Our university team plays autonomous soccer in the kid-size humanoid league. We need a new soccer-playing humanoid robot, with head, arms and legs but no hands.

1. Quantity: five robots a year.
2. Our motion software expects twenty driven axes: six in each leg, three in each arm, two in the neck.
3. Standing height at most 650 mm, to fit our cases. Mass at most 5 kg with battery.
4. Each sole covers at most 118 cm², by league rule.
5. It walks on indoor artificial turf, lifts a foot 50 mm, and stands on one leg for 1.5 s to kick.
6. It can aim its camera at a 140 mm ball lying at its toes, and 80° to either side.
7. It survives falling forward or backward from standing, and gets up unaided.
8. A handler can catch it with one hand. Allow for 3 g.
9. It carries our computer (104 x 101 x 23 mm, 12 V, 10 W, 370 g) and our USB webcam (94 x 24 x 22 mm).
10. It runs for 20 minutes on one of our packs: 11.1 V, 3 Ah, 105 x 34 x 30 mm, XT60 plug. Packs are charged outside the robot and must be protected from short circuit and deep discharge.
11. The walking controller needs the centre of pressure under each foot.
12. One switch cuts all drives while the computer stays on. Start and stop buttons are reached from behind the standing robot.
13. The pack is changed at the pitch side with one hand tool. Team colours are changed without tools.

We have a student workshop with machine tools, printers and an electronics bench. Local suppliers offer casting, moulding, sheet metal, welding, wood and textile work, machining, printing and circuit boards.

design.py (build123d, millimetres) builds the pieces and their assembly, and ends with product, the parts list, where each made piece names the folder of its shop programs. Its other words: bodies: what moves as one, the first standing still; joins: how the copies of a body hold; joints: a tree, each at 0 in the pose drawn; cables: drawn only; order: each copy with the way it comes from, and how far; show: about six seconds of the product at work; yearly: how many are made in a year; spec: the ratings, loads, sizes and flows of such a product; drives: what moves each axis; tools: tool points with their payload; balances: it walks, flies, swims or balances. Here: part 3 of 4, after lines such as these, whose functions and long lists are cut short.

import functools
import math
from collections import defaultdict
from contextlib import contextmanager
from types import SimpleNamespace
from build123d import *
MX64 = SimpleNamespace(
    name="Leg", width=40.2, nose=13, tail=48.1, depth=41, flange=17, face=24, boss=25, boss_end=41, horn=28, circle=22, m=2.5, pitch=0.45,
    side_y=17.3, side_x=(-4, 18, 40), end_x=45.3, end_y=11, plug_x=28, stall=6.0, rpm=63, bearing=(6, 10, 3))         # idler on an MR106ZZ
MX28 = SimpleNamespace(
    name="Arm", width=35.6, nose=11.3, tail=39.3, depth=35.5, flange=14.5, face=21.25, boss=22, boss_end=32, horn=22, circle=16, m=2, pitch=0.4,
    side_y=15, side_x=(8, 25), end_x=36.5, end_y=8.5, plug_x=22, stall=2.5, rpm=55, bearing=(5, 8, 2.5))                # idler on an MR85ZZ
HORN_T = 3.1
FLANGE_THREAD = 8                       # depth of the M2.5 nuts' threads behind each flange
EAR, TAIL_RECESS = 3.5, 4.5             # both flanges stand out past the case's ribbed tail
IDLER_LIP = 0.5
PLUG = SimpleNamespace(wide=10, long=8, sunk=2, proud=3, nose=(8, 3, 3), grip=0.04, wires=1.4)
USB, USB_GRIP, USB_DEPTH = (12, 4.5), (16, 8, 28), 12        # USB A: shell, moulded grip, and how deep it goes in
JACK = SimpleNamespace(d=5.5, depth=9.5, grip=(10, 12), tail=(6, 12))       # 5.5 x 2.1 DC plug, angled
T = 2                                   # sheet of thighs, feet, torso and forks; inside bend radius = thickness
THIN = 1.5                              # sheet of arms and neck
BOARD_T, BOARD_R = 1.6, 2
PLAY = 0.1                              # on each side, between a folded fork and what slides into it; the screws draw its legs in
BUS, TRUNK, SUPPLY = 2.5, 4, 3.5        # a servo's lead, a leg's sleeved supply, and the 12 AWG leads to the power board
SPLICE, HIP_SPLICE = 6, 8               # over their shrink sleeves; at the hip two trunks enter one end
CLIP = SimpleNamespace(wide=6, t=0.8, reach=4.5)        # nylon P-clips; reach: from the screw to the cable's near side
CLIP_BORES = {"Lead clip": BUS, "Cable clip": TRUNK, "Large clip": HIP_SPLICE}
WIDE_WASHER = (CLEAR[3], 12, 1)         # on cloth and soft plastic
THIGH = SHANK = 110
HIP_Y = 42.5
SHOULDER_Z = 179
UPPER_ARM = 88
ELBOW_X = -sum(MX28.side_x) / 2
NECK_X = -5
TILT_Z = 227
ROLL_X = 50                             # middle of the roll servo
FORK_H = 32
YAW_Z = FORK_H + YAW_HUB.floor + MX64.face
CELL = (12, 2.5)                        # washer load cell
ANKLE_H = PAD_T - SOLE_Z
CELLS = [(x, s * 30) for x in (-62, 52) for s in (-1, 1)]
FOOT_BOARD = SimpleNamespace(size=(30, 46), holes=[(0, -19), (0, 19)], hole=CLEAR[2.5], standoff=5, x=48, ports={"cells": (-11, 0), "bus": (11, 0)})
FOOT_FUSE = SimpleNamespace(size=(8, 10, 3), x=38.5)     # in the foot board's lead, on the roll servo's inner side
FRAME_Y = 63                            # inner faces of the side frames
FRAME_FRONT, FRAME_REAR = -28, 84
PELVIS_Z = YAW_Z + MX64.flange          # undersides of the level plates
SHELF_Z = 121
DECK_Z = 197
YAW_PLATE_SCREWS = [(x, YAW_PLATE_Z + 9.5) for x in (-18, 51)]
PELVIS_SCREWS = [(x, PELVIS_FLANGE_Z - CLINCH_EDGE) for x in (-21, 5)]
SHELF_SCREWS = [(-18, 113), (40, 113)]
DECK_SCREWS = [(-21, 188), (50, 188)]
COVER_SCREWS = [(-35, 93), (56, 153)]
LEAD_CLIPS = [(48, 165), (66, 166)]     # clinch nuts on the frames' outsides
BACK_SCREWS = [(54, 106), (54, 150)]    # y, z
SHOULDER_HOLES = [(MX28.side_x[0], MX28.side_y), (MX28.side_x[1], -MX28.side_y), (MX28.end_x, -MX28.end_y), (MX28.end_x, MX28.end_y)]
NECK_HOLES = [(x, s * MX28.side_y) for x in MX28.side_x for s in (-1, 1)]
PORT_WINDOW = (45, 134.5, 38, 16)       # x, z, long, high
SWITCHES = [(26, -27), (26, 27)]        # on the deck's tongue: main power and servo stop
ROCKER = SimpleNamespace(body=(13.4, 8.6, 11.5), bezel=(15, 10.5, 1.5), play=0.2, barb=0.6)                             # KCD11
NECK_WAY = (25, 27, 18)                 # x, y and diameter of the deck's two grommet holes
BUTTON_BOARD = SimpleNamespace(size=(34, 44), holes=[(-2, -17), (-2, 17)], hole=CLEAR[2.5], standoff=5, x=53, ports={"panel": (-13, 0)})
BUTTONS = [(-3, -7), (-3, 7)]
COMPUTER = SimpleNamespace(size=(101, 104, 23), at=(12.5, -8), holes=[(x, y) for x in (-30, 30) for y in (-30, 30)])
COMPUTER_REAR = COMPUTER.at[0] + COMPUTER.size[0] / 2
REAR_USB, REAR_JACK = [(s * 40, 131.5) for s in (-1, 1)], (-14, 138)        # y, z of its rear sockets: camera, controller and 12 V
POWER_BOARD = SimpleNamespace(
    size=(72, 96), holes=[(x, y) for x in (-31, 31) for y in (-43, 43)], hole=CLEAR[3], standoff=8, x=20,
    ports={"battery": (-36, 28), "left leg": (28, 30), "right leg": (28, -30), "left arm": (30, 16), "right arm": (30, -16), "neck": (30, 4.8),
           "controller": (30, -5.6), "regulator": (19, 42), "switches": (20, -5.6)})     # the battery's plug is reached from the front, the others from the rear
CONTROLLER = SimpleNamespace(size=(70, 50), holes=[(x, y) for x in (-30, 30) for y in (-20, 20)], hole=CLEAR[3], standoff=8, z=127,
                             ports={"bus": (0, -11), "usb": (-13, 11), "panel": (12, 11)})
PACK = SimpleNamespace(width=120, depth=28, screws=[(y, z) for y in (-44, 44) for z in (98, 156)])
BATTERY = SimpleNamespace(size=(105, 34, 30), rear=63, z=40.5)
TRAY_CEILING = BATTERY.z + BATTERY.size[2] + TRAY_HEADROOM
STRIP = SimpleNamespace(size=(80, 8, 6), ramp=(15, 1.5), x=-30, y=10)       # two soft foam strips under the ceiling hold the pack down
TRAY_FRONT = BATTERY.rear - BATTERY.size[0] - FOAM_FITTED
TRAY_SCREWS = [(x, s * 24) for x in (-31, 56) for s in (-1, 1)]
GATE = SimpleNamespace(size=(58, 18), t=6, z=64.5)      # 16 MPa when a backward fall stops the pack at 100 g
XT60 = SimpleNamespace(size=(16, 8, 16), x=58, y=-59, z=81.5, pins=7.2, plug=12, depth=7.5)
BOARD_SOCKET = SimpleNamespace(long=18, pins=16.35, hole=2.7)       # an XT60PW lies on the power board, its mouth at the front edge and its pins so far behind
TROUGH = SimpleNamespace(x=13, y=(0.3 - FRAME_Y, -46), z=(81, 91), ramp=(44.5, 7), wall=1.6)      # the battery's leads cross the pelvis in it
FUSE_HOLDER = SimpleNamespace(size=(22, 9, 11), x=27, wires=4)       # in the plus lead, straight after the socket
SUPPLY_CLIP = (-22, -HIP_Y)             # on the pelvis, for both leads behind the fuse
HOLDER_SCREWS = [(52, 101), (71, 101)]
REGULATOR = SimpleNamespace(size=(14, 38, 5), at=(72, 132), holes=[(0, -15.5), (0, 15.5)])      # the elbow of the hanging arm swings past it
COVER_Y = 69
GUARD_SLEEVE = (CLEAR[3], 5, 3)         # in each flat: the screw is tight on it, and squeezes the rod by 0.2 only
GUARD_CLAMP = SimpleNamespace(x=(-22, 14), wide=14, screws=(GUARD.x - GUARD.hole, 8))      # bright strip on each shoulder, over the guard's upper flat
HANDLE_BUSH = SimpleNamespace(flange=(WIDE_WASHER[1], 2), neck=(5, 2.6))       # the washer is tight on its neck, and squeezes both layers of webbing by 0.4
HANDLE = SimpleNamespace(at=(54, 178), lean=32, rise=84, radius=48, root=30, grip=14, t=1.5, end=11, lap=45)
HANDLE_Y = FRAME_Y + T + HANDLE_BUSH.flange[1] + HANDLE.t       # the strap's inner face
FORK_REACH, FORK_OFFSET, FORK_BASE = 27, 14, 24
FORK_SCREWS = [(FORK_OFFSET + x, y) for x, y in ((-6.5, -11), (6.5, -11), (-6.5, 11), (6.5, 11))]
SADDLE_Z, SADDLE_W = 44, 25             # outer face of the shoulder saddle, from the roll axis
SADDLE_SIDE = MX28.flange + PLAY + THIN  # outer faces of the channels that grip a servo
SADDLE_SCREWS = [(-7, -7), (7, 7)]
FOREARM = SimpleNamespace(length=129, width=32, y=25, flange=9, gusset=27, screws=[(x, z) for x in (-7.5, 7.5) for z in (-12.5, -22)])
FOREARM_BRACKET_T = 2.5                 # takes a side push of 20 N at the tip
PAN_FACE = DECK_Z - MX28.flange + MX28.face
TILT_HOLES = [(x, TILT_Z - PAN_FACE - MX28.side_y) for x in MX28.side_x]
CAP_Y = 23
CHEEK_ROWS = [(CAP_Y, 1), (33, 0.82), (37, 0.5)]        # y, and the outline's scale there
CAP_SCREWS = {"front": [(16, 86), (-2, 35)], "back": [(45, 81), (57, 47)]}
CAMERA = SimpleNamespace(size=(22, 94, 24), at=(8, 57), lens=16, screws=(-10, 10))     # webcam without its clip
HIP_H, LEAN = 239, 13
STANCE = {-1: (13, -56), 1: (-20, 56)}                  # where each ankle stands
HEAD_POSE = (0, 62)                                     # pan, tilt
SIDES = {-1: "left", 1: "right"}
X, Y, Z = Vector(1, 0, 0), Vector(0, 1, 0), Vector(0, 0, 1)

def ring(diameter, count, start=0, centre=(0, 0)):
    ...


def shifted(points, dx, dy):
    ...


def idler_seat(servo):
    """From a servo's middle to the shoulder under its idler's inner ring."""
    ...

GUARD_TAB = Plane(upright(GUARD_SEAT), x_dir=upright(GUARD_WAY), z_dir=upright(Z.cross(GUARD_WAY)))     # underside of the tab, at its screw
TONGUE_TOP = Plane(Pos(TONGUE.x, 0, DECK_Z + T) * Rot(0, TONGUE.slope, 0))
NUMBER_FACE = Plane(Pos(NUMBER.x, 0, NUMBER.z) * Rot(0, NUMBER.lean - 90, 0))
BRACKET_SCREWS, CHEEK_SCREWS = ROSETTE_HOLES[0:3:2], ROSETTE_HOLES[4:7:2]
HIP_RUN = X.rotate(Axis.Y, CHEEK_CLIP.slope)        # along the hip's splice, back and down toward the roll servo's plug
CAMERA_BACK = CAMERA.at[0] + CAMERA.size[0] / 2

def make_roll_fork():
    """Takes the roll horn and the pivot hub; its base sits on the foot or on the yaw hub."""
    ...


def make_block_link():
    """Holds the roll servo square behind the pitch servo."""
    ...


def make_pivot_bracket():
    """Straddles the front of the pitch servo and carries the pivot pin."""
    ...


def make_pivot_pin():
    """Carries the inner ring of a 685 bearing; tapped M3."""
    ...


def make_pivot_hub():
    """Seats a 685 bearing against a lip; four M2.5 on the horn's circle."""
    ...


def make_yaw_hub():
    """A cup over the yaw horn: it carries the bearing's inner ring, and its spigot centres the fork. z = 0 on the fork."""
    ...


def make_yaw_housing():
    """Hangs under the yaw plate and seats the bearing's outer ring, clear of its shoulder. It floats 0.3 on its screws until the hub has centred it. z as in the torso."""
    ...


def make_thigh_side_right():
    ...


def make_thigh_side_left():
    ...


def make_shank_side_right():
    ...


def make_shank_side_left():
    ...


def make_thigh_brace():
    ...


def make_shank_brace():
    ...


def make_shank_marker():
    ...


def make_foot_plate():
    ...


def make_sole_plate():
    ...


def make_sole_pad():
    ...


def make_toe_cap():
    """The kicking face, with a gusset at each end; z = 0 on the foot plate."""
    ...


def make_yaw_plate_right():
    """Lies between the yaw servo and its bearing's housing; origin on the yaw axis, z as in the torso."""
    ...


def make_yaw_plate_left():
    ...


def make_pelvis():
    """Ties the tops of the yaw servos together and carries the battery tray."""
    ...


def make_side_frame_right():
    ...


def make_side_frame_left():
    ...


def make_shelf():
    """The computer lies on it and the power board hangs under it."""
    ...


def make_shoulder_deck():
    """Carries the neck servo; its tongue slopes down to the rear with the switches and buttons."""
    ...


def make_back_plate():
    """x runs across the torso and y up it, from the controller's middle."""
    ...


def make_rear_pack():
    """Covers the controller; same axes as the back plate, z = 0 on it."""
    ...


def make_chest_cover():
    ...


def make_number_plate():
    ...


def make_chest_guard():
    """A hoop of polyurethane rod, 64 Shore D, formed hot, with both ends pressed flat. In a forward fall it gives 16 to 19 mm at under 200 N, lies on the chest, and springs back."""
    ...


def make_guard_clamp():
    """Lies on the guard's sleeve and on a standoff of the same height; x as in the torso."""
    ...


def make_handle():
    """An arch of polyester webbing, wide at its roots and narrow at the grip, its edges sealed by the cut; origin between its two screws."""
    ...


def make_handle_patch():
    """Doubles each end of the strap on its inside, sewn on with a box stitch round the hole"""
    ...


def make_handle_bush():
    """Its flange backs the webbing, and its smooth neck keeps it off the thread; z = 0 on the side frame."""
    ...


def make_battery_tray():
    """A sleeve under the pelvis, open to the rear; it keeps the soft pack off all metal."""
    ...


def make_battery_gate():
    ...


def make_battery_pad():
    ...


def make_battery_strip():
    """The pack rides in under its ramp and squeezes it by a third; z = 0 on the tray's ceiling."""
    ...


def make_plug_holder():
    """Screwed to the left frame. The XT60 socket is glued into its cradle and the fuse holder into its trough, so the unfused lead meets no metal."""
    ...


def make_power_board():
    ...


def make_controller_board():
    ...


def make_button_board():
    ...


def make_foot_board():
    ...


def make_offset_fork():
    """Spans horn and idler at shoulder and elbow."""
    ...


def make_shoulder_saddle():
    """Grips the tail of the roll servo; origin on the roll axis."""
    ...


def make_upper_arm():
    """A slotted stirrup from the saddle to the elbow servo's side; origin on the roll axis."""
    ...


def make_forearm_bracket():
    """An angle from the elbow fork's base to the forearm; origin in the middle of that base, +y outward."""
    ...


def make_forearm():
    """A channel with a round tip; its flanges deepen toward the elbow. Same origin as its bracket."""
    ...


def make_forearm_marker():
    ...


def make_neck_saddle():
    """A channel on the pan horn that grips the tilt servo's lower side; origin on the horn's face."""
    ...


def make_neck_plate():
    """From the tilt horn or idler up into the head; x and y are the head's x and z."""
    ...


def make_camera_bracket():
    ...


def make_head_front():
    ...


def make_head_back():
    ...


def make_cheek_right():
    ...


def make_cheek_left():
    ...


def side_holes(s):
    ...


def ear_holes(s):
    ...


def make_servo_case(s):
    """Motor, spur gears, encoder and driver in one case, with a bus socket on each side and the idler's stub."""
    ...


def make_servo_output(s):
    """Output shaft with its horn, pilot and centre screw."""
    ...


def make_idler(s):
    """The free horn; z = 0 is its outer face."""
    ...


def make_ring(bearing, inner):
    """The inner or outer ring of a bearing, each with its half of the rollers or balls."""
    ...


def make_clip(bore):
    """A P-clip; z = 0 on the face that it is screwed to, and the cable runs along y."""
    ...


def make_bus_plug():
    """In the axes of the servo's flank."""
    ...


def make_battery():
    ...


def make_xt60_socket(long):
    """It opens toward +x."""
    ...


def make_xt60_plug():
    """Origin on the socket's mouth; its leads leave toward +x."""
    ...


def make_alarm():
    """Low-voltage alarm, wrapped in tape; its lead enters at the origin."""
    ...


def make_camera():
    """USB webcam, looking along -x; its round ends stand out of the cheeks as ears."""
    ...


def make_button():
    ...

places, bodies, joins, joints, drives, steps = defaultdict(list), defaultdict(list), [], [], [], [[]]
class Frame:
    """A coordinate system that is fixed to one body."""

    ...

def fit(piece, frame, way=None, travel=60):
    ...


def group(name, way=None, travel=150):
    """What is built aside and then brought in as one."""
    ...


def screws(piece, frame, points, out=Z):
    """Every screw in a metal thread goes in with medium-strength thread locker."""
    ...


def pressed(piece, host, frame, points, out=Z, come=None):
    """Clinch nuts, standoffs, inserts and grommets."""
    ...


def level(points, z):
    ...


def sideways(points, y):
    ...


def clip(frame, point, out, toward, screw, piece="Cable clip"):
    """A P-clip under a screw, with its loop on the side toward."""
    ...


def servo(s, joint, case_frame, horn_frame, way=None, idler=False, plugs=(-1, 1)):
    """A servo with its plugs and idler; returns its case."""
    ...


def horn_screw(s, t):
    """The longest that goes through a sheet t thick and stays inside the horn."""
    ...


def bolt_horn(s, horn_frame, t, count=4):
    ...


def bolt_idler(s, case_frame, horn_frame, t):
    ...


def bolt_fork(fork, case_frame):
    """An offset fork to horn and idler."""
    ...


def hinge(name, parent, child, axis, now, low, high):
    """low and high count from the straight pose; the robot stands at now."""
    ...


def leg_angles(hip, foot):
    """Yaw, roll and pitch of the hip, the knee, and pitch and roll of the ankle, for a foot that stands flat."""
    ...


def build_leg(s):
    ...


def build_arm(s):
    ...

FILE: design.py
def fit_arm(s, limb):
    name, out, arm, forearm = SIDES[s], Y * s, limb.arm, limb.forearm
    fork = limb.axis.at(z=out, x=Z)
    fit("Offset fork", fork, Z, 30)
    bolt_horn(MX28, limb.pitch_horn, T)
    roll_case, roll_horn = arm.at(z=-X, x=-Z), limb.axis.at(z=-X, x=-Z)
    elbow_case, elbow_horn = arm.at((ELBOW_X, 0, -UPPER_ARM), out, X), limb.elbow.at(z=out)
    with group(f"{name} arm", fork.way((Z - X).normalized()), 60):                  # each pilot slides down its fork's slot
        servo(MX28, f"{name} shoulder roll", roll_case, roll_horn, idler=True)
        with group(f"{name} upper arm", arm.way(-Z), 30):
            saddle = fit("Shoulder saddle", arm)
            pressed("Clinch nut M2.5", saddle, arm, level(SADDLE_SCREWS, THIN - SADDLE_Z))
            fit("Upper arm", arm, -Z, 20)
            screws("Screw M2.5x5", arm, level(SADDLE_SCREWS, -SADDLE_Z - THIN), -Z)
        for side in SIDES:
            screws("Screw M2.5x6", arm, [(side * SADDLE_SIDE, k * MX28.end_y, -MX28.end_x) for k in SIDES], X * side)
        servo(MX28, f"{name} elbow", elbow_case, elbow_horn, arm.way(-Z), idler=True, plugs=(-s,))
        for side in SIDES:
            screws("Screw M2.5x6", arm, [(ELBOW_X + x, side * SADDLE_SIDE, MX28.side_y - UPPER_ARM) for x in MX28.side_x], Y * side)
        with group(f"{name} forearm", limb.elbow.way((X - Z).normalized()), 50):
            bracket = fit("Forearm bracket", forearm)
            pressed("Clinch nut M2.5", bracket, forearm, level(shifted(FORK_SCREWS, -FORK_OFFSET, 0), -FOREARM_BRACKET_T), -Z)
            pressed("Clinch nut M2.5", bracket, forearm, sideways(FOREARM.screws, FOREARM.y - THIN - FOREARM_BRACKET_T), -Y)
            fit("Offset fork", limb.elbow, Z, 20)
            screws("Button screw M2.5x6", limb.elbow, level(FORK_SCREWS, T - FORK_REACH))
            channel = fit("Forearm", forearm, Y, 40)
            screws("Button screw M2.5x6", forearm, sideways(FOREARM.screws, FOREARM.y), Y)
            joins.append([fit("Forearm marker", forearm.at((0, FOREARM.y, -85), Y), Z, 10), channel, "glue"])
        bolt_fork(limb.elbow, elbow_case)
    bolt_fork(fork, roll_case)


def fit_side_frame(s):
    name, out, outer = SIDES[s], Y * s, s * (FRAME_Y + T)
    with group(f"{name} frame", [torso.way(Z * 10), torso.way(out * 80)]):
        frame = fit(f"Side frame {name}", torso)
        pressed("Clinch nut M2.5", frame, torso, sideways(YAW_PLATE_SCREWS, s * FRAME_Y), -out)
        pressed("Clinch nut M3", frame, torso, sideways(COVER_SCREWS + [HANDLE.at], s * FRAME_Y), -out)
        pressed("Clinch nut M3", frame, torso, [(FRAME_REAR - T, s * y, z) for y, z in BACK_SCREWS], -X)
        pressed("Clinch nut M2.5", frame, torso, sideways(LEAD_CLIPS, outer), out)
        if s < 0:
            posts = shifted(REGULATOR.holes, *REGULATOR.at)
            pressed("Clinch nut M2.5", frame, torso, sideways(posts, -FRAME_Y), Y)
            pressed("Clinch nut M3", frame, torso, sideways(HOLDER_SCREWS, -FRAME_Y), Y)
            fit("Regulator", torso.at(sideways([REGULATOR.at], outer)[0], out), Z, 20)
            screws("Button screw M2.5x6", torso, sideways(posts, outer - 2), out)
            with group("battery inlet", torso.way(X), 90):
                holder = fit("Plug holder", torso)
                joins.append([fit("Battery socket", xt60, X, 25), holder, "glue"])
                joins.append([fit("Fuse holder", fuse_seat, Z, 20), holder, "glue"])
            screws("Button screw M3x6", torso, sideways(HOLDER_SCREWS, outer - 2.5), out)
            joins.append([fit("Main fuse", fuse_seat.at((0, 0, FUSE_HOLDER.size[2])), Z, 10), "Fuse holder-1", "press"])       # it is changed through the frame's window
        servo(MX28, f"{name} shoulder pitch", torso.at((0, s * (FRAME_Y - MX28.flange), SHOULDER_Z), out), arms[s].pitch_horn, torso.way(-out))
        screws("Screw M2.5x6", torso, sideways(shifted(SHOULDER_HOLES, 0, SHOULDER_Z), outer), out)
        arms[s].clips = [clip(torso, p, -out, -Z, "Button screw M2.5x5", "Lead clip") for p in sideways(LEAD_CLIPS, s * FRAME_Y)]
    screws("Button screw M2.5x6", torso, sideways(YAW_PLATE_SCREWS, outer + s * T), out)
    screws("Button screw M3x6", torso, sideways(PELVIS_SCREWS, outer), out)


def fit_board(piece, spec, host, sheet, standoff, screw):
    """sheet: the face of the host that is turned away from the board, with z toward the board."""
    pressed(standoff, host, sheet, level(spec.holes, 0), Z, -Z)
    name = fit(piece, sheet.at((0, 0, spec.standoff)), Z, 20)
    screws(screw, sheet, level(spec.holes, spec.standoff + BOARD_T))
    return name


def fit_head():
    axis = (0, 0, TILT_Z - PAN_FACE)
    case_frame, horn_frame = neck.at(axis, -Y), head.at(z=-Y)
    fit("Neck saddle", neck, Z, 30)
    bolt_horn(MX28, pan_horn, THIN)
    with group("head", neck.way(Z), 80):
        bracket = fit("Camera bracket", head)
        for s in SIDES:
            pressed("Clinch nut M2.5", bracket, head, sideways(BRACKET_SCREWS + CHEEK_SCREWS, s * (MX28.face - THIN)), Y * -s)
        fit("Camera", head.at((CAMERA.at[0], 0, CAMERA.at[1])), -X, 30)
        screws("Screw M2.5x6", head, [(CAMERA_BACK + THIN, y, CAMERA.at[1]) for y in CAMERA.screws], X)
        for s in SIDES:
            fit("Neck plate", head.at((0, s * MX28.face + (s > 0) * THIN, 0), -Y), Z * -s, 40)
            screws("Button screw M2.5x5", head, sideways(BRACKET_SCREWS, s * (MX28.face + THIN)), Y * s)
            if s < 0:                           # the servo's pilot enters the left plate before the right one goes on
                servo(MX28, "head tilt", case_frame, horn_frame, head.way(Y), idler=True, plugs=(1,))
                bolt_horn(MX28, horn_frame, THIN, 8)
        bolt_idler(MX28, case_frame, horn_frame, THIN)
        for s, hand in SIDES.items():
            fit(f"Cheek {hand}", head, Y * s, 40)
            screws("Screw M2.5x16", head, sideways(CHEEK_SCREWS, s * (CHEEK_ROWS[-1][0] - 2.25)), Y * s)
        fit("Head front", head, -X, 60)
        fit("Head back", head, X, 60)
        for s in SIDES:
            screws("Tapping screw 2.2x9.5", head, sideways(CAP_SCREWS["front"] + CAP_SCREWS["back"], s * (CAP_Y + 2)), Y * s)
    for s in SIDES:
        screws("Screw M2.5x6", neck, sideways(TILT_HOLES, s * SADDLE_SIDE), Y * s)


torso = Frame("torso", Pos(0, 0, HIP_H) * Rot(0, -LEAN, 0))
neck = torso.moved(Pos(NECK_X, 0, PAN_FACE) * Rot(0, 0, HEAD_POSE[0]), "neck")
head = neck.moved(Pos(0, 0, TILT_Z - PAN_FACE) * Rot(0, -HEAD_POSE[1], 0), "head")
pan_horn = neck.at((0, 0, -MX28.face))
xt60 = torso.at((XT60.x, XT60.y, XT60.z))
fuse_seat = torso.at((FUSE_HOLDER.x, TROUGH.y[0] + TROUGH.wall + FUSE_HOLDER.size[1] / 2, TROUGH.z[0] + TROUGH.wall))
tongue = torso.moved(TONGUE_TOP.location)
under_shelf = torso.at((POWER_BOARD.x, 0, SHELF_Z + T), -Z)
inlet = under_shelf.at((*POWER_BOARD.ports["battery"], POWER_BOARD.standoff + BOARD_T + XT60.size[1] / 2), -Y, -X)      # the mouth of the board's socket
back = torso.at((FRAME_REAR, 0, CONTROLLER.z), X)
under_tongue = tongue.at((BUTTON_BOARD.x, 0, -T))
handle = torso.moved(Pos(HANDLE.at[0], 0, HANDLE.at[1]) * Rot(0, HANDLE.lean, 0))      # the strap bends upright when it is lifted
alarm = torso.moved(Pos(99, -22, 30) * Rot(0, 22, 0))
hinge("neck pan", torso, neck, Z, HEAD_POSE[0], -90, 90)
hinge("head tilt", neck, head, -Y, HEAD_POSE[1], -30, 70)

# The pelvis with the battery tray, and the legs under it
pelvis = fit("Pelvis", torso)
for s in SIDES:
    pressed("Clinch nut M3", pelvis, torso, sideways(PELVIS_SCREWS, s * (FRAME_Y - T)), Y * -s)
pressed("Clinch nut M2.5", pelvis, torso, level([SUPPLY_CLIP], PELVIS_Z), -Z)
with group("battery tray", torso.way(-Z), 40):
    tray = fit("Battery tray", torso)
    pressed("Insert M3x4", tray, torso, level(TRAY_SCREWS, PELVIS_Z))        # inserts are melted in with an iron
    gate_screws = [(BATTERY.rear, y, GATE.z) for _, y in TRAY_SCREWS[:2]]
    pressed("Insert M3x4", tray, torso, gate_screws, X)
    joins.append([fit("Battery pad", torso.at((TRAY_FRONT, 0, BATTERY.z + BATTERY.size[2] / 2), X), Z, 120), tray, "glue"])
    for s in SIDES:
        joins.append([fit("Battery strip", torso.at((STRIP.x, s * STRIP.y, TRAY_CEILING)), X, 100), tray, "glue"])
screws("Button screw M3x6", torso, level(TRAY_SCREWS, PELVIS_Z + T))
legs = {s: build_leg(s) for s in SIDES}
arms = {s: build_arm(s) for s in SIDES}

# The frame, with the computer and the boards
for s in SIDES:
    fit_side_frame(s)
supply_clip = clip(torso, (*SUPPLY_CLIP, PELVIS_Z + T), Z, -Y, "Button screw M2.5x6", "Large clip")
with group("shelf", torso.way(-X), 130):
    shelf = fit("Shelf", torso)
    for s in SIDES:
        pressed("Clinch nut M3", shelf, torso, sideways(SHELF_SCREWS, s * (FRAME_Y - PLAY - T)), Y * -s)
    pressed("Standoff M3x8", shelf, under_shelf, level(POWER_BOARD.holes, 0), Z, -Z)
    computer = fit("Computer", torso.at((*COMPUTER.at, SHELF_Z + T)), Z, 30)
    screws("Button screw M3x6", torso, level(shifted(COMPUTER.holes, *COMPUTER.at), SHELF_Z), -Z)
    with group("power board", under_shelf.way(Z), 20):
        power_board = fit("Power board", under_shelf.at((0, 0, POWER_BOARD.standoff)))
        joins.append([fit("Board socket", inlet.at((-BOARD_SOCKET.long, 0, 0)), -Y, 10), power_board, "solder"])
    screws("Button screw M3x6", under_shelf, level(POWER_BOARD.holes, POWER_BOARD.standoff + BOARD_T))
with group("deck", torso.way(Z), 60):
    deck = fit("Shoulder deck", torso)
    for s in SIDES:
        pressed("Clinch nut M3", deck, torso, sideways(DECK_SCREWS, s * (FRAME_Y - PLAY - T)), Y * -s)
    guard_screws, clamp_screws = [[(x, s * HIP_Y) for s in SIDES] for x in GUARD_CLAMP.screws]
    pressed("Clinch nut M3", deck, torso, level(guard_screws, DECK_Z), -Z)
    pressed("Standoff M3x5", deck, torso, level(clamp_screws, DECK_Z), Z, -Z)
    servo(MX28, "neck pan", torso.at((NECK_X, 0, DECK_Z - MX28.flange)), pan_horn, torso.way(-Z))
    screws("Screw M2.5x6", torso, level(shifted(NECK_HOLES, NECK_X, 0), DECK_Z + T))
    panel_board = fit_board("Button board", BUTTON_BOARD, deck, under_tongue, "Standoff M2.5x5", "Button screw M2.5x5")
    for p in level(BUTTONS, BUTTON_BOARD.standoff + BOARD_T):
        joins.append([fit("Button", under_tongue.at(p), Z, 15), panel_board, "solder"])
    for p in level(SWITCHES, 0):
        joins.append([fit("Rocker switch", tongue.at(p), Z, 20), deck, "snap"])
    pressed("Deck grommet", deck, torso, [(NECK_WAY[0], s * NECK_WAY[1], DECK_Z + T) for s in SIDES])
for s in SIDES:
    screws("Button screw M3x6", torso, sideways(SHELF_SCREWS + DECK_SCREWS, s * (FRAME_Y + T)), Y * s)
joins.append([fit("Board plug", inlet, X, 30), "Board socket-1", "press"])       # from the open front; plugs are held by their sockets' springs
for y, z in REAR_USB:
    joins.append([fit("USB plug", torso.at((COMPUTER_REAR, y, z), X, Z), Z, 40), computer, "press"])
joins.append([fit("DC plug", torso.at((COMPUTER_REAR, *REAR_JACK), X, -Y), Z, 40), computer, "press"])
with group("back plate", torso.way(X), 40):
    plate = fit("Back plate", back)
    pack_screws = shifted(PACK.screws, 0, -CONTROLLER.z)
    pressed("Clinch nut M3", plate, back, level(pack_screws, 0), -Z)
    fit_board("Controller board", CONTROLLER, plate, back, "Standoff M3x8", "Button screw M3x6")
screws("Button screw M3x6", torso, [(FRAME_REAR + T, s * y, z) for y, z in BACK_SCREWS for s in SIDES], X)

# Covers, guards and handle
fit("Rear pack", back.at((0, 0, T)), Z, 40)
screws("Screw M3x8", back, level(pack_screws, T + 3))
cover = fit("Chest cover", torso, -X, 130)
joins.append([fit("Wi-Fi stick", torso.at((PORT_WINDOW[0] - 10, COMPUTER.at[1] - COMPUTER.size[1] / 2, PORT_WINDOW[1]), -Y), Z, 25), computer, "press"])     # held by the USB socket's springs
joins.append([fit("Number plate", torso.moved(NUMBER_FACE.location), Z, 10), cover, "glue"])
for s in SIDES:
    screws("Button screw M3x8", torso, sideways(COVER_SCREWS, s * COVER_Y), Y * s)
    tab, shoulder = legs[s].root.moved(GUARD_TAB.location).at(z=-Z), torso.at((0, s * HIP_Y, DECK_Z + T))
    fit("Chest guard", legs[s].root, -X, 60)
    fit("Guard sleeve", tab, Z, 10)
    fit("Wide washer", tab.at((0, 0, GUARD_SLEEVE[2])), Z, 10)
    screws("Button screw M3x8", tab, [(0, 0, GUARD_SLEEVE[2] + WIDE_WASHER[2])])
    fit("Guard sleeve", shoulder.at((GUARD_CLAMP.screws[0], 0, 0)), Z, 10)
    fit("Guard clamp", shoulder.at((0, 0, GUARD_SLEEVE[2])), Z, 10)
    for x, screw in zip(GUARD_CLAMP.screws, ("Button screw M3x10", "Button screw M3x6")):
        screws(screw, shoulder, [(x, 0, GUARD_SLEEVE[2] + T)])
roots = [handle.at((0, s * (FRAME_Y + T), 0), Y * s) for s in SIDES]
with group("handle", torso.way(X), 80):
    strap = fit("Handle", handle)
    for s, root in zip(SIDES, roots):
        joins.append([fit("Handle patch", handle.at((0, s * HANDLE_Y + (s < 0) * HANDLE.t, 0), -Y), Z * s, 10), strap, "sew"])
        fit("Handle bush", root, -Z, 10)
for root in roots:
    seat = HANDLE_BUSH.flange[1] + HANDLE_BUSH.neck[1]
    fit("Wide washer", root.at((0, 0, seat)), Z, 10)
    screws("Button screw M3x10", root, [(0, 0, seat + WIDE_WASHER[2])])

# Arms, head and battery
for s in SIDES:
    fit_arm(s, arms[s])
fit_head()
fit("Battery", torso.at((BATTERY.rear - BATTERY.size[0] / 2, 0, BATTERY.z)), X, 130)
fit("Battery gate", torso.at((BATTERY.rear, 0, GATE.z), X), Z, 30)
screws("Screw M3x10", torso, [(x + GATE.t, y, z) for x, y, z in gate_screws], X)
joins.append([fit("Battery plug", xt60.at((XT60.size[0], 0, 0)), X, 30), "Battery socket-1", "press"])       # held by its contacts' friction
fit("Battery alarm", alarm, X, 40)          # it dangles on its lead; drawn fixed to the torso


# ================================================================ Cables
# Rails
#   VBAT   11.1 V from the 3S pack (3 Ah, 90 A at most): 12 AWG leads, XT60, a 30 A fuse 22 mm after the socket, and a second XT60 on the power board.
#          The pack is charged outside the robot. The alarm warns of a low cell; at 9.3 V the power board cuts both rails, until the pack shows 10.6 V.
#   VSYS   VBAT behind the main switch's MOSFET and a 3 A fuse: to the regulator (12 V, 2 A) and so to the computer, and to the controller.
#   VSERVO VBAT behind the stop switch's MOSFETs: 6 A walking, 25 A peak; fused with 9 A for each leg and 3 A for each arm and the neck.
#          All fuses but the 30 A one reset themselves. The stop switch cuts all twenty drives; the computer stays up.
#   5 V    from the computer's USB ports (camera 0.3 A, Wi-Fi stick), and from regulators on the controller (bus driver) and each foot board (load cells).
#   3.3 V  from a regulator on the controller (microcontroller, inertial sensor, button board).
# Each servo has its own driver and encoder and takes VSERVO, ground and the half-duplex bus (5 V levels) by a three-wire lead of 22 AWG. There are no brakes or fans.
#   Each leg: an MR30 plug (15 A) on the power board feeds a trunk of 2 x 18 AWG in PTFE and a data wire, with a clip at each of its four soldered splices.
#          From these each servo has its own lead, so no 3 A bus plug carries more than its own servo: 1.5 A on one leg, 4.1 A for the moment of a stall. The knee has two.
#          Hip roll and knee hold up to 2.2 N m on one leg, over their lasting 1.2: the controller stands on one leg for 2 s at most, and watches their temperature.
#   Each foot: ankle roll servo - 0.5 A fuse - 28 AWG lead - foot board (60 mA) - four load cells.
#   Each arm: power board - shoulder pitch - shoulder roll - elbow.  Neck: power board - pan - tilt (1.4 A a servo at stall).
#   Camera and controller reach the computer by USB; start and stop buttons reach the controller; both rocker switches reach the power board.
# A lead of several cores is drawn as one cable, and the plugs on the boards' sockets are left out
cables = []
RED, ORANGE = "#d8261c plastic", "#ff8a1e plastic"
SH_SOCKET = 2.9         # height of the small sockets on the foot and button boards
MR30 = (12.2, 7.3, 2.6)  # the legs' sockets lie flat: from the middle of the pins to the mouth, the plug's length, height of the axis


def lead(d, start, way_out, *stations, into, finish="black rubber"):
    """A cable through (frame, point) stations; way_out and into are its directions at the two ends, in their frames. A station that is held gives its direction third."""
    stations = [(*start, way_out), *stations[:-1], (*stations[-1], into)]
    spots = [frame.spot(p) for frame, p, *_ in stations]
    through = []
    for k, (frame, _, *held) in enumerate(stations):
        if held:
            way = frame.way(held[0])
        else:
            before, after = spots[k] - spots[k - 1], spots[k + 1] - spots[k]
            way = after.normalized() * before.length + before.normalized() * after.length
        through.append([frame.body, spots[k], way.normalized()])
    cables.append({"d": d, "finish": finish, "through": through})


def along(frame, s, *points, shift=(0, 0, 0)):
    """Stations that are given for the right side; shift lays one wire beside another."""
    return [(frame, (x + shift[0], s * (y + shift[1]), z + shift[2])) for x, y, z in points]


def beyond(station, way, distance):
    frame, point = station
    return frame, tuple(Vector(point) + way * distance)


def curve(station, way, toward, radius, angle=90):
    """Stations on a bend that leaves station along way."""
    turns = [(math.sin(math.radians(a)), math.cos(math.radians(a))) for a in range(30, angle + 1, 30)]
    return [(*beyond(station, way * sin + toward * (1 - cos), radius), way * cos + toward * sin) for sin, cos in turns]


def splice(start, way, length=8, d=SPLICE):
    """Returns its far end."""
    end = beyond(start, way, length)
    lead(d, start, way, end, into=way)
    return end


def link_way(block, s):
    """Along the recess in the pitch servo's tail, down the gap behind it, and out through the cheek's hole."""
    return along(block, s, (-13, -0.5, 49), (-0.5, -5, 47.5), (18.5, -7.5, 48), (24.5, 0, 46.5), (23.5, 8.5, 41.5), (22, 11.5, 38.5), (21.5, 14.5, 35), (28, 21.5, 28.5))


def port(frame, spec, name, height):
    return frame, (*spec.ports[name], spec.standoff + BOARD_T + height)


power = functools.partial(port, under_shelf, POWER_BOARD)
control = functools.partial(port, back, CONTROLLER)
LEG_SIDE, ARM_SIDE, WIRES = MX64.width / 2 + PLUG.wires, MX28.width / 2 + PLUG.wires, PLUG.long / 2       # where the wires leave a plug

for s, name in SIDES.items():
    leg, limb, out, p = legs[s], arms[s], Y * s, MX64.plug_x
    yaw_clip, thigh_clip, hip_clip, shank_clip = leg.clips

    # The trunk: down behind the yaw servo, round the outside of the hip, over the thigh, and in a loop in front of the knee
    mouth, yaw_in = beyond(power(f"{name} leg", MR30[2]), X, MR30[0]), beyond(yaw_clip, X, 18)
    plug = beyond(mouth, X, MR30[1])
    lead(TRUNK, mouth, X, (*plug, X), *curve(plug, X, Z, 13), *along(torso, s, (79, 42, 68), (74, 60, 43.5)), yaw_in, into=-X)
    yaw_out = splice(yaw_in, -X)
    hip_in, across = beyond(hip_clip, HIP_RUN, -8), HIP_RUN.cross(Y)                 # the clip grips the hip's splice, so neither loop pulls on a plug
    hip_out, upper, lower = splice(hip_in, HIP_RUN, 12, HIP_SPLICE), beyond(hip_in, across, TRUNK / 2), beyond(hip_in, across, -TRUNK / 2)
    lead(TRUNK, upper, -HIP_RUN, *curve(upper, -HIP_RUN, out, 13, 30), *along(leg.hip, s, (12, 35, 4.5)), *along(leg.root, s, (7.5, 43.5, 17.5), (11.5, 42, 33.5), (24, 29, 40)),
         (*beyond(yaw_clip, -X, CLIP.wide / 2), X), yaw_out, into=X)
    thigh_in = beyond(beyond(thigh_clip, -Z, 7), out, 0.3)
    lead(TRUNK, lower, -HIP_RUN, *curve(lower, -HIP_RUN, (out - across * 0.4).normalized(), 13, 60), *along(leg.thigh, s, (0, 48.5, -8.5), (-22, 36, -28), (-18, 29.5, -50)),
         (*thigh_clip, -Z), thigh_in, into=-Z)
    thigh_out, shank_in = splice(thigh_in, -Z), beyond(beyond(shank_clip, -Z, 7), -X, 0.3)
    lead(TRUNK, thigh_out, out * 0.3 - Z, *along(leg.thigh, s, (-20, 34, -92)), *along(leg.shank, s, (-31, 35.5, 6), (-29.5, 26.5, -11)), (*shank_clip, -Z), shank_in, into=-Z)
    shank_out = splice(shank_in, -Z)

    # The servos' own leads. Those through the links' cheeks lie flat behind the holes, inside the sweep of thigh and shank
    lead(BUS, beyond(yaw_out, out, 1.5), out * 0.4 - X, *along(leg.root, s, (40.5, 28.5, 38.5), (28.5, 22, 51), (p, LEG_SIDE, YAW_Z - WIRES)), into=Z)
    lead(BUS, beyond(hip_out, across, 1.5), HIP_RUN, (leg.hip, (39.5, s * 23.5, -19.5), X * 0.15 - Z - out * 0.3), *along(leg.hip, s, (ROLL_X - WIRES, LEG_SIDE, -p)), into=X)
    branch = beyond(hip_out, across, -1.5)
    lead(BUS, branch, HIP_RUN, *curve(branch, HIP_RUN, -(across + out * 0.2).normalized(), 8, 120), *link_way(leg.hip.moved(Rot(180, 0, 0)), -s)[::-1],
         *along(leg.hip, s, (-21, 8.5, -48.5), (-24, 14, -42.5), (-24, 14.5, -35.5), (-22.5, 10, -29.5), (-LEG_SIDE, WIRES, -p)), into=-out)
    lead(BUS, beyond(thigh_out, X, 1.5), X - Z, *along(leg.thigh, s, (-6.5, 29.5, -84), (4, 30.5, -82), (14, 28.5, -77.5), (20, 22, -77), (22, 14, -79.5), (LEG_SIDE, WIRES, p - THIGH)), into=-out)
    plug, = along(leg.thigh, s, (-LEG_SIDE, WIRES, p - THIGH))
    lead(BUS, plug, out, *curve(plug, out, -X, 8.5), *along(leg.thigh, s, (-41.5, 14.5, -83), (-46.5, 26, -87), (-37.5, 34.5, -88.5), (-31, 34.5, -87)), beyond(thigh_out, -X, 1.5), into=X * 1.5 + Z)
    lead(BUS, beyond(shank_out, out, 1.3), -Z,
         *along(leg.shank, s, (-34, 20.5, -59.5)), *along(leg.ankle, s, (-51, 19, 15), (-40, 20, 6.5), (-29.5, 22, 12), (-25, 19.5, 22.5), (-23, 12.5, 27.5), (-LEG_SIDE, WIRES, p)), into=-out)
    lead(BUS, beyond(shank_out, -out, 1.3), -Z, *along(leg.shank, s, (-30.5, 18, -57.5)), *along(leg.ankle, s, (-43.5, 14, 23), (-35.5, 6.5, 19), (-27, 1.5, 27), (-24.5, 1, 37.5), (-21.5, 1, 44)),
         *link_way(leg.ankle, s), *along(leg.ankle, s, (34, 22, 26.5), (ROLL_X - WIRES, LEG_SIDE, p)), into=X)

    # The foot
    sensing = functools.partial(port, leg.foot.at((FOOT_BOARD.x, 0, -FORK_H - T)), FOOT_BOARD)
    fuse, = along(leg.ankle, s, (FOOT_FUSE.x, -LEG_SIDE, p))
    lead(BUS, *along(leg.ankle, s, (ROLL_X - WIRES, -LEG_SIDE, p)), -X, beyond(fuse, X, FOOT_FUSE.size[0] / 2), into=-X)
    lead(1.5, beyond(fuse, -Z, FOOT_FUSE.size[1] / 2), -Z, *along(leg.ankle, s, (39.5, -22.5, 14), (53, -31, -6.5)), *along(leg.foot, s, (59, -21, -16.5), (59, -10, -16.5), (59, -2, -19.5)),
         sensing("bus", SH_SOCKET), into=-Z)
    frame, (px, _, pz) = sensing("cells", SH_SOCKET)
    for x, y in CELLS:                                                              # down through the slot, and between the two plates
        gap, lane, side, toward, bend = -FORK_H - T - CELL[1] / 2, 1.2 if x < 0 else 3.6, math.copysign(1, y), math.copysign(1, x), 4
        way = [(19, 3.5, gap), (13, 11, gap), (0, 17, gap), (-24, 20, gap), (-44, 26, gap)] if x < 0 else [(20.5, 4.8, gap), (17.5, 9, gap), (19, 19, gap), (31, 27, gap)]
        pin, slot = (frame, (px, side * lane, pz)), (leg.foot, (FOOT_BOARD.x + px - 2 * bend, side * lane, gap + bend))
        lead(1, pin, Z, *curve(pin, Z, -X, bend, 180), (*slot, -Z), *curve(slot, -Z, -X, bend), *along(leg.foot, side, *way),
             (leg.foot, (x - toward * CELL[0] / 2, y, gap)), into=X * toward, finish="white plastic")

    # The arm
    y, p = FRAME_Y - MX28.flange + WIRES, MX28.plug_x
    plug, = along(torso, s, (p, y, SHOULDER_Z - ARM_SIDE))
    lead(BUS, plug, out, *curve(plug, out, X, 8), *[(*station, X) for station in limb.clips], *curve(beyond(limb.clips[1], X, CLIP.wide / 2), X, -out, 8),
         *along(torso, s, (76, 39, 157), (77, 27, 145), (79, 25, 122), (74, 21, 102), (62, 17.5, 94), (53, 16.5, 98)), power(f"{name} arm", 8), into=-Z)
    lead(BUS, *along(torso, s, (p, y, SHOULDER_Z + ARM_SIDE)), out, *along(torso, s, (18, 66, 203), (3, 93, 212)),       # this loop winds round the fork as the arm swings back
         *along(limb.arm, s, (-21, 48, 14), (-28, 55, -8), (-26, 40, -23), (-17, 23.5, -23), (-WIRES, ARM_SIDE, -p)), into=X)
    lead(BUS, *along(limb.arm, s, (-WIRES, -ARM_SIDE, -p)), -X,
         *along(limb.arm, s, (-15, -20, -28.5), (-15, -16.5, -48), (-12, 1, -53.5), (-5, 12, -58), (1, 13, -63), (4, 10.5, -66.5), (ELBOW_X + p, WIRES, ARM_SIDE - UPPER_ARM)), into=-out)

pin_row = power("switches", 8)
for s, route in ((-1, [(58, -28, 160), (74, 2, 151), (77, 9, 122), (72, 8, 97), (56, 7, 90), (44, 5, 94)]), (1, [(58, 28, 160), (72, 18, 149), (77, 14, 122), (72, 13, 97), (56, 12, 90), (44, 9, 94)])):
    for k in (-1, 1):                                                               # a wire to each terminal of the rocker
        lead(1.2, *along(tongue, s, (SWITCHES[1][0] + 3 * k, SWITCHES[1][1], -ROCKER.body[2])), -Z, *along(torso, 1, *route, shift=(0, k, 0)),
             beyond(pin_row, -Y, 2 * s + k), into=-Z, finish=RED if k > 0 else "black rubber")
p, pan_wires, tilt_wires = MX28.plug_x, DECK_Z - MX28.flange + WIRES, TILT_Z - PAN_FACE + ARM_SIDE
lead(BUS, power("neck", 8), Z, *along(torso, 1, (53, -4.5, 98.5), (60.5, -4, 95.5), (72, -3.5, 103), (69, -3, 127.5), (67, -4, 150), (47.5, -15, 173.5)),
     *along(torso, 1, (38, -23.5, 191.5), (27, -21.5, 196.5), (20.5, -20, 194), (NECK_X + p, -ARM_SIDE, pan_wires)), into=-Z)
for k in (-1, 0, 1):                                                                # three loose wires, with slack for the pan
    lead(1.3, (torso, (NECK_X + p - 2.5 * k, ARM_SIDE, pan_wires)), Z, *along(torso, 1, (22, 24.5, 198.5), (29, 26, 206.5), shift=(-2 * k, 0, k)),
         *along(torso, 1, (48 - 4 * k, 25, 218 + 2 * k), (65 - 7 * k, 16, 230 + k)),
         *along(neck, 1, (66 - 8 * k, 6, 42 - 2 * k), (47 - 3 * k, -4, 54 - 3.5 * k), (29 - 2 * k, -13, 50 - 2 * k), (p - 2.5 * k, -WIRES, tilt_wires)), into=Y)
camera_plug, controller_plug = [(torso, (COMPUTER_REAR + USB_GRIP[2], y, z)) for y, z in REAR_USB]
loop = beyond(camera_plug, X, 6)
lead(3, camera_plug, X, (*loop, X), *curve(loop, X, (Z * 7 - Y * 3).normalized(), 10, 210),
     *along(torso, 1, (83, -44, 146), (60, -37, 153), (35, -29.5, 176), (30, -28.5, 196), (35, -27, 214), (49, -23, 245), (53, -14, 285), (42, -6, 317), (20, -2, 331), (-2, 0, 324)),
     *along(head, 1, (66, 0, 54), (45, 0, 56)), (head, (CAMERA_BACK, 0, CAMERA.at[1])), into=-X)
lead(2, port(under_tongue, BUTTON_BOARD, "panel", SH_SOCKET), Z, *along(tongue, 1, (37, 0, 14), (28.5, 0.5, 15.5), (21.5, 1, 7.5), (23, 3, -8)),
     *along(torso, 1, (66, 6, 161), (82, 11, 156), (98.5, 12, 157.5), (108, 12, 149), (106, 12, 141)), control("panel", 6), into=-Z)
lead(BUS, control("usb", 6), Z, *along(torso, 1, (107, -10, 136.5), (110.5, -2.5, 133), (106, 13.5, 129.5), (106, 32.5, 130), (99, 39, 131.5)), controller_plug, into=-X)
lead(2, control("bus", 6), Z, *along(torso, 1, (106, 0.5, 113), (108, 0, 105.5), (99.5, 0, 97), (84, 1, 97.5), (61, 3.5, 95.5), (53.5, 5, 98.5)), power("controller", 8), into=-Z)
lead(2, power("regulator", 8), Z, *along(torso, 1, (48, -45, 95), (65, -50, 100), (72, -53, 116)), (torso, (REGULATOR.at[0], -FRAME_Y - T, REGULATOR.at[1] - 4)), into=-Y, finish=RED)
lead(2, (torso, (REGULATOR.at[0], -FRAME_Y - T, REGULATOR.at[1] + 4)), Y, *along(torso, 1, (71, -41, 142)),
     (torso, (COMPUTER_REAR + JACK.grip[1] - JACK.grip[0] / 2, REAR_JACK[0] - JACK.tail[1], REAR_JACK[1])), into=Y, finish=RED)
plus, minus = [(torso, (XT60.x, XT60.y, XT60.z + k * XT60.pins / 2)) for k in (-1, 1)]       # minus lies at the chamfered end of every XT60
fuse_in, fuse_out = [(fuse_seat, (k * FUSE_HOLDER.size[0] / 2, 0, FUSE_HOLDER.wires)) for k in (1, -1)]
lead(SUPPLY, plus, -X, (torso, (48, -58, 82.5), Z * 1.1 - X + Y * 0.2), fuse_in, into=-X, finish=RED)
for k, finish, start, lane in ((-1, RED, fuse_out, [(3, -53.6, 85.5)]), (1, "black rubber", minus, [(x, -49.8, 85) for x in (37, TROUGH.x)])):
    z, held = XT60.z + k * XT60.pins / 2, beyond(supply_clip, Y, k * SUPPLY / 2)
    lead(SUPPLY, start, -X, *[(torso, p, -X) for p in lane], *[(*beyond(held, X, x), -X) for x in (CLIP.wide / 2, -CLIP.wide)], (torso, (-45, -39.5 + 2.7 * k, 96), Y + Z * 1.15),
         (inlet, (XT60.plug, 0, k * XT60.pins / 2)), into=-X, finish=finish)
    lead(4, (torso, (BATTERY.rear, -4 + 5 * k, 51)), X, *along(torso, 1, (80, -9, 48), (100, -26, 46), shift=(k, 6 * k, 0)), *along(torso, 1, (110, -45, 63), shift=(4 * k, 3 * k, 2 * k)),
         *along(torso, 1, (101, -57, 77.5), shift=(3 * k, 0, 3.5 * k)), (torso, (XT60.x + XT60.size[0] + XT60.plug, XT60.y, z)), into=-X, finish=finish)
for k, finish in ((-1.5, RED), (-0.5, ORANGE), (0.5, ORANGE), (1.5, "black rubber")):     # the pack's balance lead
    lead(1.3, (torso, (BATTERY.rear, -14, 47 + 1.5 * k)), X, *along(torso, 1, (77, -17, 42), (90.5, -19.5, 42), (98, -22, 38), shift=(k, 0, 1.2 * k)), (alarm, (1.5 * k, 0, 0)), into=-Z, finish=finish)


# ================================================================ The product
BRIGHT, BLACK, PRINTED, MAGENTA = "aluminium", "black paint", "#1c1c1e plastic", "#ee3d96 plastic"
SHEET = "aluminium 5052-H32"
MADE = {
    SHEET: {BRIGHT: ["Pivot bracket", "Thigh side left", "Thigh side right", "Thigh brace", "Shank side left", "Shank side right", "Shank brace", "Sole plate",
                     "Pelvis", "Side frame left", "Side frame right", "Shelf", "Back plate",
                     "Guard clamp", "Neck plate", "Camera bracket"],
            BLACK: ["Roll fork", "Foot plate", "Yaw plate left", "Yaw plate right", "Shoulder deck", "Offset fork", "Shoulder saddle", "Upper arm", "Forearm bracket", "Forearm",
                    "Neck saddle"]},
    "aluminium 6061-T6": {BRIGHT: ["Block link", "Pivot hub", "Yaw housing", "Yaw hub", "Handle bush"]},
    "stainless steel 303": {"stainless steel": ["Pivot pin"]},
    "TPU": {"black plastic": ["Chest guard"]},
    "PA12": {PRINTED: ["Toe cap", "Rear pack", "Chest cover", "Battery tray", "Battery gate", "Plug holder", "Head front", "Head back", "Cheek left", "Cheek right"]},
    "rubber": {"black rubber": ["Sole pad"]},
    "foam": {"black foam": ["Battery pad", "Battery strip"]},
    "fabric": {"black fabric": ["Handle", "Handle patch"]},
    "card": {MAGENTA: ["Shank marker", "Forearm marker", "Number plate"]},
    "FR4": {"green": ["Power board", "Controller board"], "white": ["Button board", "Foot board"]},
}


def tapped(d, pitch, points, z0, z1):
    return [{"male": False, "d": d, "pitch": pitch, "from": [x, y, z0], "to": [x, y, z1]} for x, y in points]


def unit(name, finish, grams, material="ABS", **more):
    return {"bought": name, "finish": finish, "material": material, "grams": grams, **more}


pieces = {name: {"folder": name.lower().replace(" ", "_"), "material": material, "finish": finish}
          for material, looks in MADE.items() for finish, names in looks.items() for name in names}
for s, title, grams, bearing, rings in (
        (MX64, "Dynamixel MX-64T servo, 12 V, 4.1 A, spur gearbox 200:1, 12-bit absolute encoder", (120, 6, 4), "MR106ZZ 6 x 10 x 3, static rating 218 N", (0.3, 0.4)),
        (MX28, "Dynamixel MX-28T servo, 12 V, 1.4 A, spur gearbox 193:1, 12-bit absolute encoder", (68, 4, 2.5), "MR85ZZ 5 x 8 x 2.5, static rating 90 N", (0.15, 0.25))):
    nuts = [thread for k in SIDES for points, depth in ((side_holes(s), FLANGE_THREAD), (ear_holes(s), EAR))
            for thread in tapped(2.5, 0.45, points, k * s.flange, k * (s.flange - depth))]
    stub = tapped(3, 0.5, [(0, 0)], 0.1 + IDLER_LIP - s.face, 5 + IDLER_LIP - idler_seat(s))
    pieces[f"{s.name} servo case"] = unit(title, "#202022 plastic", grams[0], "PA6-GF30", threads=nuts + stub)
    pieces[f"{s.name} servo output"] = unit(title, BRIGHT, grams[1], "aluminium 6061-T6", threads=tapped(s.m, s.pitch, ring(s.circle, 8), s.face, s.face - HORN_T))
    pieces[f"{s.name} idler"] = unit(f"Robotis idler horn, {s.horn} mm", BRIGHT, grams[2], "aluminium 6061-T6", threads=tapped(s.m, s.pitch, ring(s.circle, 8), 0, HORN_T))
    for side, weight in zip(("inner", "outer"), rings):
        pieces[f"{s.name} idler bearing {side}"] = unit(f"ball bearing {bearing}", "steel", weight, "bearing steel 100Cr6")
pieces |= {
    "Yaw bearing inner": unit("crossed roller bearing CRBT 305 A, 30 x 41 x 5", "steel", 9.5, "bearing steel 100Cr6"),
    "Yaw bearing outer": unit("crossed roller bearing CRBT 305 A, 30 x 41 x 5", "steel", 11.5, "bearing steel 100Cr6"),
    "Pivot bearing inner": {"bought": "BEARING 685"},
    "Pivot bearing outer": {"bought": "BEARING 685"},
    "Bus plug": unit("keyed 3-pin plug, Molex 5264, 2.5 mm pitch", "#efe6bd plastic", 0.4, "PA6"),
    "USB plug": unit("moulded USB A plug, on its lead", "black plastic", 5, "PVC"),
    "DC plug": unit("angled DC plug 5.5 x 2.1, 3 A, on its lead", "black plastic", 3, "PVC"),
    "Foot fuse": unit("self-resetting fuse 0.5 A 30 V, in shrink sleeve", "black plastic", 0.3, "PVC"),
    **{name: unit(f"nylon P-clip, {bore} mm loop", "black plastic", 0.05 * bore, "PA6") for name, bore in CLIP_BORES.items()},
    "Clip spacer": unit("plain spacer 2.7 x 6 x 1", BRIGHT, 0.06, "aluminium 6061-T6"),
    "Guard sleeve": unit("plain spacer 3.2 x 5 x 3", "stainless steel", 0.3, "stainless steel 304"),
    "Wide washer": unit("penny washer 3.2 x 12 x 1", "blackened steel", 0.8, "steel DC01"),
    "Knee spacer": unit("self-clinching spacer 4.2 x 9, plain bore 2.7", BRIGHT, 0.2, "aluminium 7075-T6"),
    "Deck grommet": unit("push-in rubber grommet for an 18 mm hole", "black rubber", 0.3, "rubber"),
    "Rubber washer": unit("rubber washer 4.4 x 7 x 1.8, 50 Shore A", "black rubber", 0.1, "rubber"),
    "Load cell": unit("washer load cell 12 x 2.5, full bridge, 200 N", "stainless steel", 2, "stainless steel 304"),
    "Computer": unit("fanless mini computer 12 V 10 W, 104 x 101 x 23", "dark grey paint", 370, "aluminium A380", threads=tapped(3, 0.5, COMPUTER.holes, 0, 6)),
    "Wi-Fi stick": unit("USB Wi-Fi stick", "#b8b8bc plastic", 4),
    "Regulator": unit("flat potted buck-boost regulator, 38 x 14 x 5, 9 to 14 V in, 12 V 2 A out", "#c4c79c plastic", 12),
    "Battery": unit("lithium-polymer battery pack 3S 11.1 V 3000 mAh 30C", "#2a2a30 plastic", 230),
    "Battery socket": unit("XT60 socket, 60 A", "#f0b52e plastic", 4, "PA6"),
    "Battery plug": unit("XT60 plug, 60 A", "#f0b52e plastic", 4, "PA6"),
    "Board socket": unit("XT60PW-M socket, lying, 45 A", "#f0b52e plastic", 4, "PA6"),
    "Board plug": unit("XT60 plug, 60 A", "#f0b52e plastic", 4, "PA6"),
    "Fuse holder": unit("in-line holder for a mini blade fuse, 30 A, with 12 AWG leads", "black plastic", 4, "PVC"),
    "Main fuse": unit("mini blade fuse 30 A 32 V", "#3fae49 plastic", 0.6, "PA6"),
    "Battery alarm": unit("low-voltage alarm buzzer for 3S packs, taped", "#c9b98f plastic", 11),
    "Camera": unit("USB webcam 720p, 5 V 0.3 A", "#101012 plastic", 60,
                   threads=[{"male": False, "d": 2.5, "pitch": 0.45, "from": [CAMERA.size[0] / 2, y, 0], "to": [CAMERA.size[0] / 2 - 6, y, 0]} for y in CAMERA.screws]),
    "Button": unit("tactile push button switch 6 x 6, 12 V 50 mA", "#ff8a1e plastic", 0.4),
    "Rocker switch": unit("snap-in rocker switch KCD11, 3 A, for a cut-out of 13.6 x 8.8", "black plastic", 2, "PA6"),
    "Flanged screw M3x6": unit("flanged button head screw ISO 7380-2 M3x6", "steel", 0.6, "bolt steel 23MnB4",
                               threads=[{"male": True, "d": 3, "pitch": 0.5, "from": [0, 0, 0], "to": [0, 0, -6]}]),
    "Insert M3x4": {"bought": "INSERT M3x4"},
}
for kind, standard, finish in (("Screw", "ISO4762", "blackened steel"), ("Button screw", "ISO7380", "steel"), ("Tapping screw", "TAPPING", "steel"),
                               ("Clinch nut", "CLINCH", "steel"), ("Standoff", "STANDOFF", "steel")):
    pieces |= {name: {"bought": name.replace(kind, standard), "finish": finish} for name in places if name.startswith(kind + " ")}
for name in (horn_screw(MX64, T), horn_screw(MX28, T), horn_screw(MX28, THIN)):
    pieces[name]["finish"] = "steel"
pieces["Handle"]["flexible"] = True


def stride(s, ahead=0, aside=0, lift=0, turn=0):
    """The six joints of a leg whose foot has moved so far from where it stands."""
    rest, now = (leg_angles(legs[s].root.place, Pos(*STANCE[s], ANKLE_H) * move) for move in (Pos(), Pos(-ahead, s * aside, lift) * Rot(0, 0, -s * turn)))
    names = ("hip yaw", "hip roll", "hip pitch", "knee", "ankle pitch", "ankle roll")
    return {f"{SIDES[s]} {name}": round(sign * (b - a), 1) for name, sign, a, b in zip(names, (-s, s, 1, 1, 1, s), rest, now)}


def swing(left=0, right=0, spread=0, elbow=0):
    return {f"{side} {name}": value for side, pitch in zip(SIDES.values(), (left, right))
            for name, value in (("shoulder pitch", pitch), ("shoulder roll", spread), ("elbow", elbow))}


def look(pan=0, up=0):
    return {"neck pan": pan, "head tilt": -up}


SHOW = [
    (0.5, look(55, 45)), (0.7, look(-55, 45)), (0.4, look()),
    (0.4, stride(1, 45, 45, 50, 25) | swing(35, -30, 15, 20)), (0.4, stride(1) | swing()),
    (0.4, stride(-1, 45, 45, 50, 25) | swing(-30, 35, 15, 20)), (0.35, stride(-1, 0, 5, 12) | swing()),
    (0.45, stride(-1, -60, 10, 45) | swing(35, -30, 25, 25)),
    (0.3, stride(-1, 25, 10, 32) | swing(0, 0, 25, 25)), (0.3, stride(-1, 160, 10, 70) | swing(-40, 45, 30, 10) | look(0, 25)),
    (0.25, stride(-1, 150, 10, 75) | look(0, 40)), (0.45, stride(-1, 20, 5, 25) | swing(10, 10, 20, 20) | look(0, 50)),
    (0.7, stride(-1) | swing(135, 125, 25, -25) | look(0, 65)), (0.8, swing() | look()),
]


def copies(piece, shape):
    return [place * shape for place in places[piece]]


if __name__ == "__main__":
    assembly = Compound(children=[
        *copies("Pelvis", make_pelvis()),  # Pelvis
        *copies("Battery tray", make_battery_tray()),  # Battery tray
        *copies("Battery pad", make_battery_pad()),  # Battery pad
        *copies("Battery strip", make_battery_strip()),  # Battery strip
        *copies("Yaw plate left", make_yaw_plate_left()),  # Yaw plate left
        *copies("Yaw housing", make_yaw_housing()),  # Yaw housing
        *copies("Yaw hub", make_yaw_hub()),  # Yaw hub
        *copies("Block link", make_block_link()),  # Block link
        *copies("Roll fork", make_roll_fork()),  # Roll fork
        *copies("Pivot bracket", make_pivot_bracket()),  # Pivot bracket
        *copies("Pivot pin", make_pivot_pin()),  # Pivot pin
        *copies("Pivot hub", make_pivot_hub()),  # Pivot hub
        *copies("Thigh side left", make_thigh_side_left()),  # Thigh side left
        *copies("Thigh side right", make_thigh_side_right()),  # Thigh side right
        *copies("Thigh brace", make_thigh_brace()),  # Thigh brace
        *copies("Foot plate", make_foot_plate()),  # Foot plate
        *copies("Sole plate", make_sole_plate()),  # Sole plate
        *copies("Sole pad", make_sole_pad()),  # Sole pad
        *copies("Toe cap", make_toe_cap()),  # Toe cap
        *copies("Foot board", make_foot_board()),  # Foot board
        *copies("Shank side left", make_shank_side_left()),  # Shank side left
        *copies("Shank side right", make_shank_side_right()),  # Shank side right
        *copies("Shank brace", make_shank_brace()),  # Shank brace
        *copies("Shank marker", make_shank_marker()),  # Shank marker
        *copies("Yaw plate right", make_yaw_plate_right()),  # Yaw plate right
        *copies("Side frame left", make_side_frame_left()),  # Side frame left
        *copies("Plug holder", make_plug_holder()),  # Plug holder
        *copies("Side frame right", make_side_frame_right()),  # Side frame right
        *copies("Shelf", make_shelf()),  # Shelf
        *copies("Power board", make_power_board()),  # Power board
        *copies("Shoulder deck", make_shoulder_deck()),  # Shoulder deck
        *copies("Button board", make_button_board()),  # Button board
        *copies("Back plate", make_back_plate()),  # Back plate
        *copies("Controller board", make_controller_board()),  # Controller board
        *copies("Rear pack", make_rear_pack()),  # Rear pack
        *copies("Chest cover", make_chest_cover()),  # Chest cover
        *copies("Number plate", make_number_plate()),  # Number plate
        *copies("Chest guard", make_chest_guard()),  # Chest guard
        *copies("Guard clamp", make_guard_clamp()),  # Guard clamp
        *copies("Handle", make_handle()),  # Handle
        *copies("Handle patch", make_handle_patch()),  # Handle patch
        *copies("Handle bush", make_handle_bush()),  # Handle bush
        *copies("Offset fork", make_offset_fork()),  # Offset fork
        *copies("Shoulder saddle", make_shoulder_saddle()),  # Shoulder saddle
        *copies("Upper arm", make_upper_arm()),  # Upper arm
        *copies("Forearm bracket", make_forearm_bracket()),  # Forearm bracket
        *copies("Forearm", make_forearm()),  # Forearm
        *copies("Forearm marker", make_forearm_marker()),  # Forearm marker
        *copies("Neck saddle", make_neck_saddle()),  # Neck saddle
        *copies("Camera bracket", make_camera_bracket()),  # Camera bracket
        *copies("Neck plate", make_neck_plate()),  # Neck plate
        *copies("Cheek left", make_cheek_left()),  # Cheek left
        *copies("Cheek right", make_cheek_right()),  # Cheek right
        *copies("Head front", make_head_front()),  # Head front
        *copies("Head back", make_head_back()),  # Head back
        *copies("Battery gate", make_battery_gate()),  # Battery gate
        *copies("Arm idler", make_idler(MX28)),  # Arm idler
        *copies("Arm idler bearing inner", make_ring(MX28.bearing, True)),  # Arm idler bearing inner
        *copies("Arm idler bearing outer", make_ring(MX28.bearing, False)),  # Arm idler bearing outer
        *copies("Arm servo case", make_servo_case(MX28)),  # Arm servo case
        *copies("Arm servo output", make_servo_output(MX28)),  # Arm servo output
        *copies("Battery", make_battery()),  # Battery
        *copies("Battery alarm", make_alarm()),  # Battery alarm

        *copies("Battery plug", make_xt60_plug()),  # Battery plug
        *copies("Battery socket", make_xt60_socket(XT60.size[0])),  # Battery socket
        *copies("Board plug", make_xt60_plug()),  # Board plug
        *copies("Board socket", make_xt60_socket(BOARD_SOCKET.long)),  # Board socket
        *copies("Bus plug", make_bus_plug()),  # Bus plug
        *copies("Button", make_button()),  # Button
        *copies("Cable clip", make_clip(TRUNK)),  # Cable clip
        *copies("Camera", make_camera()),  # Camera
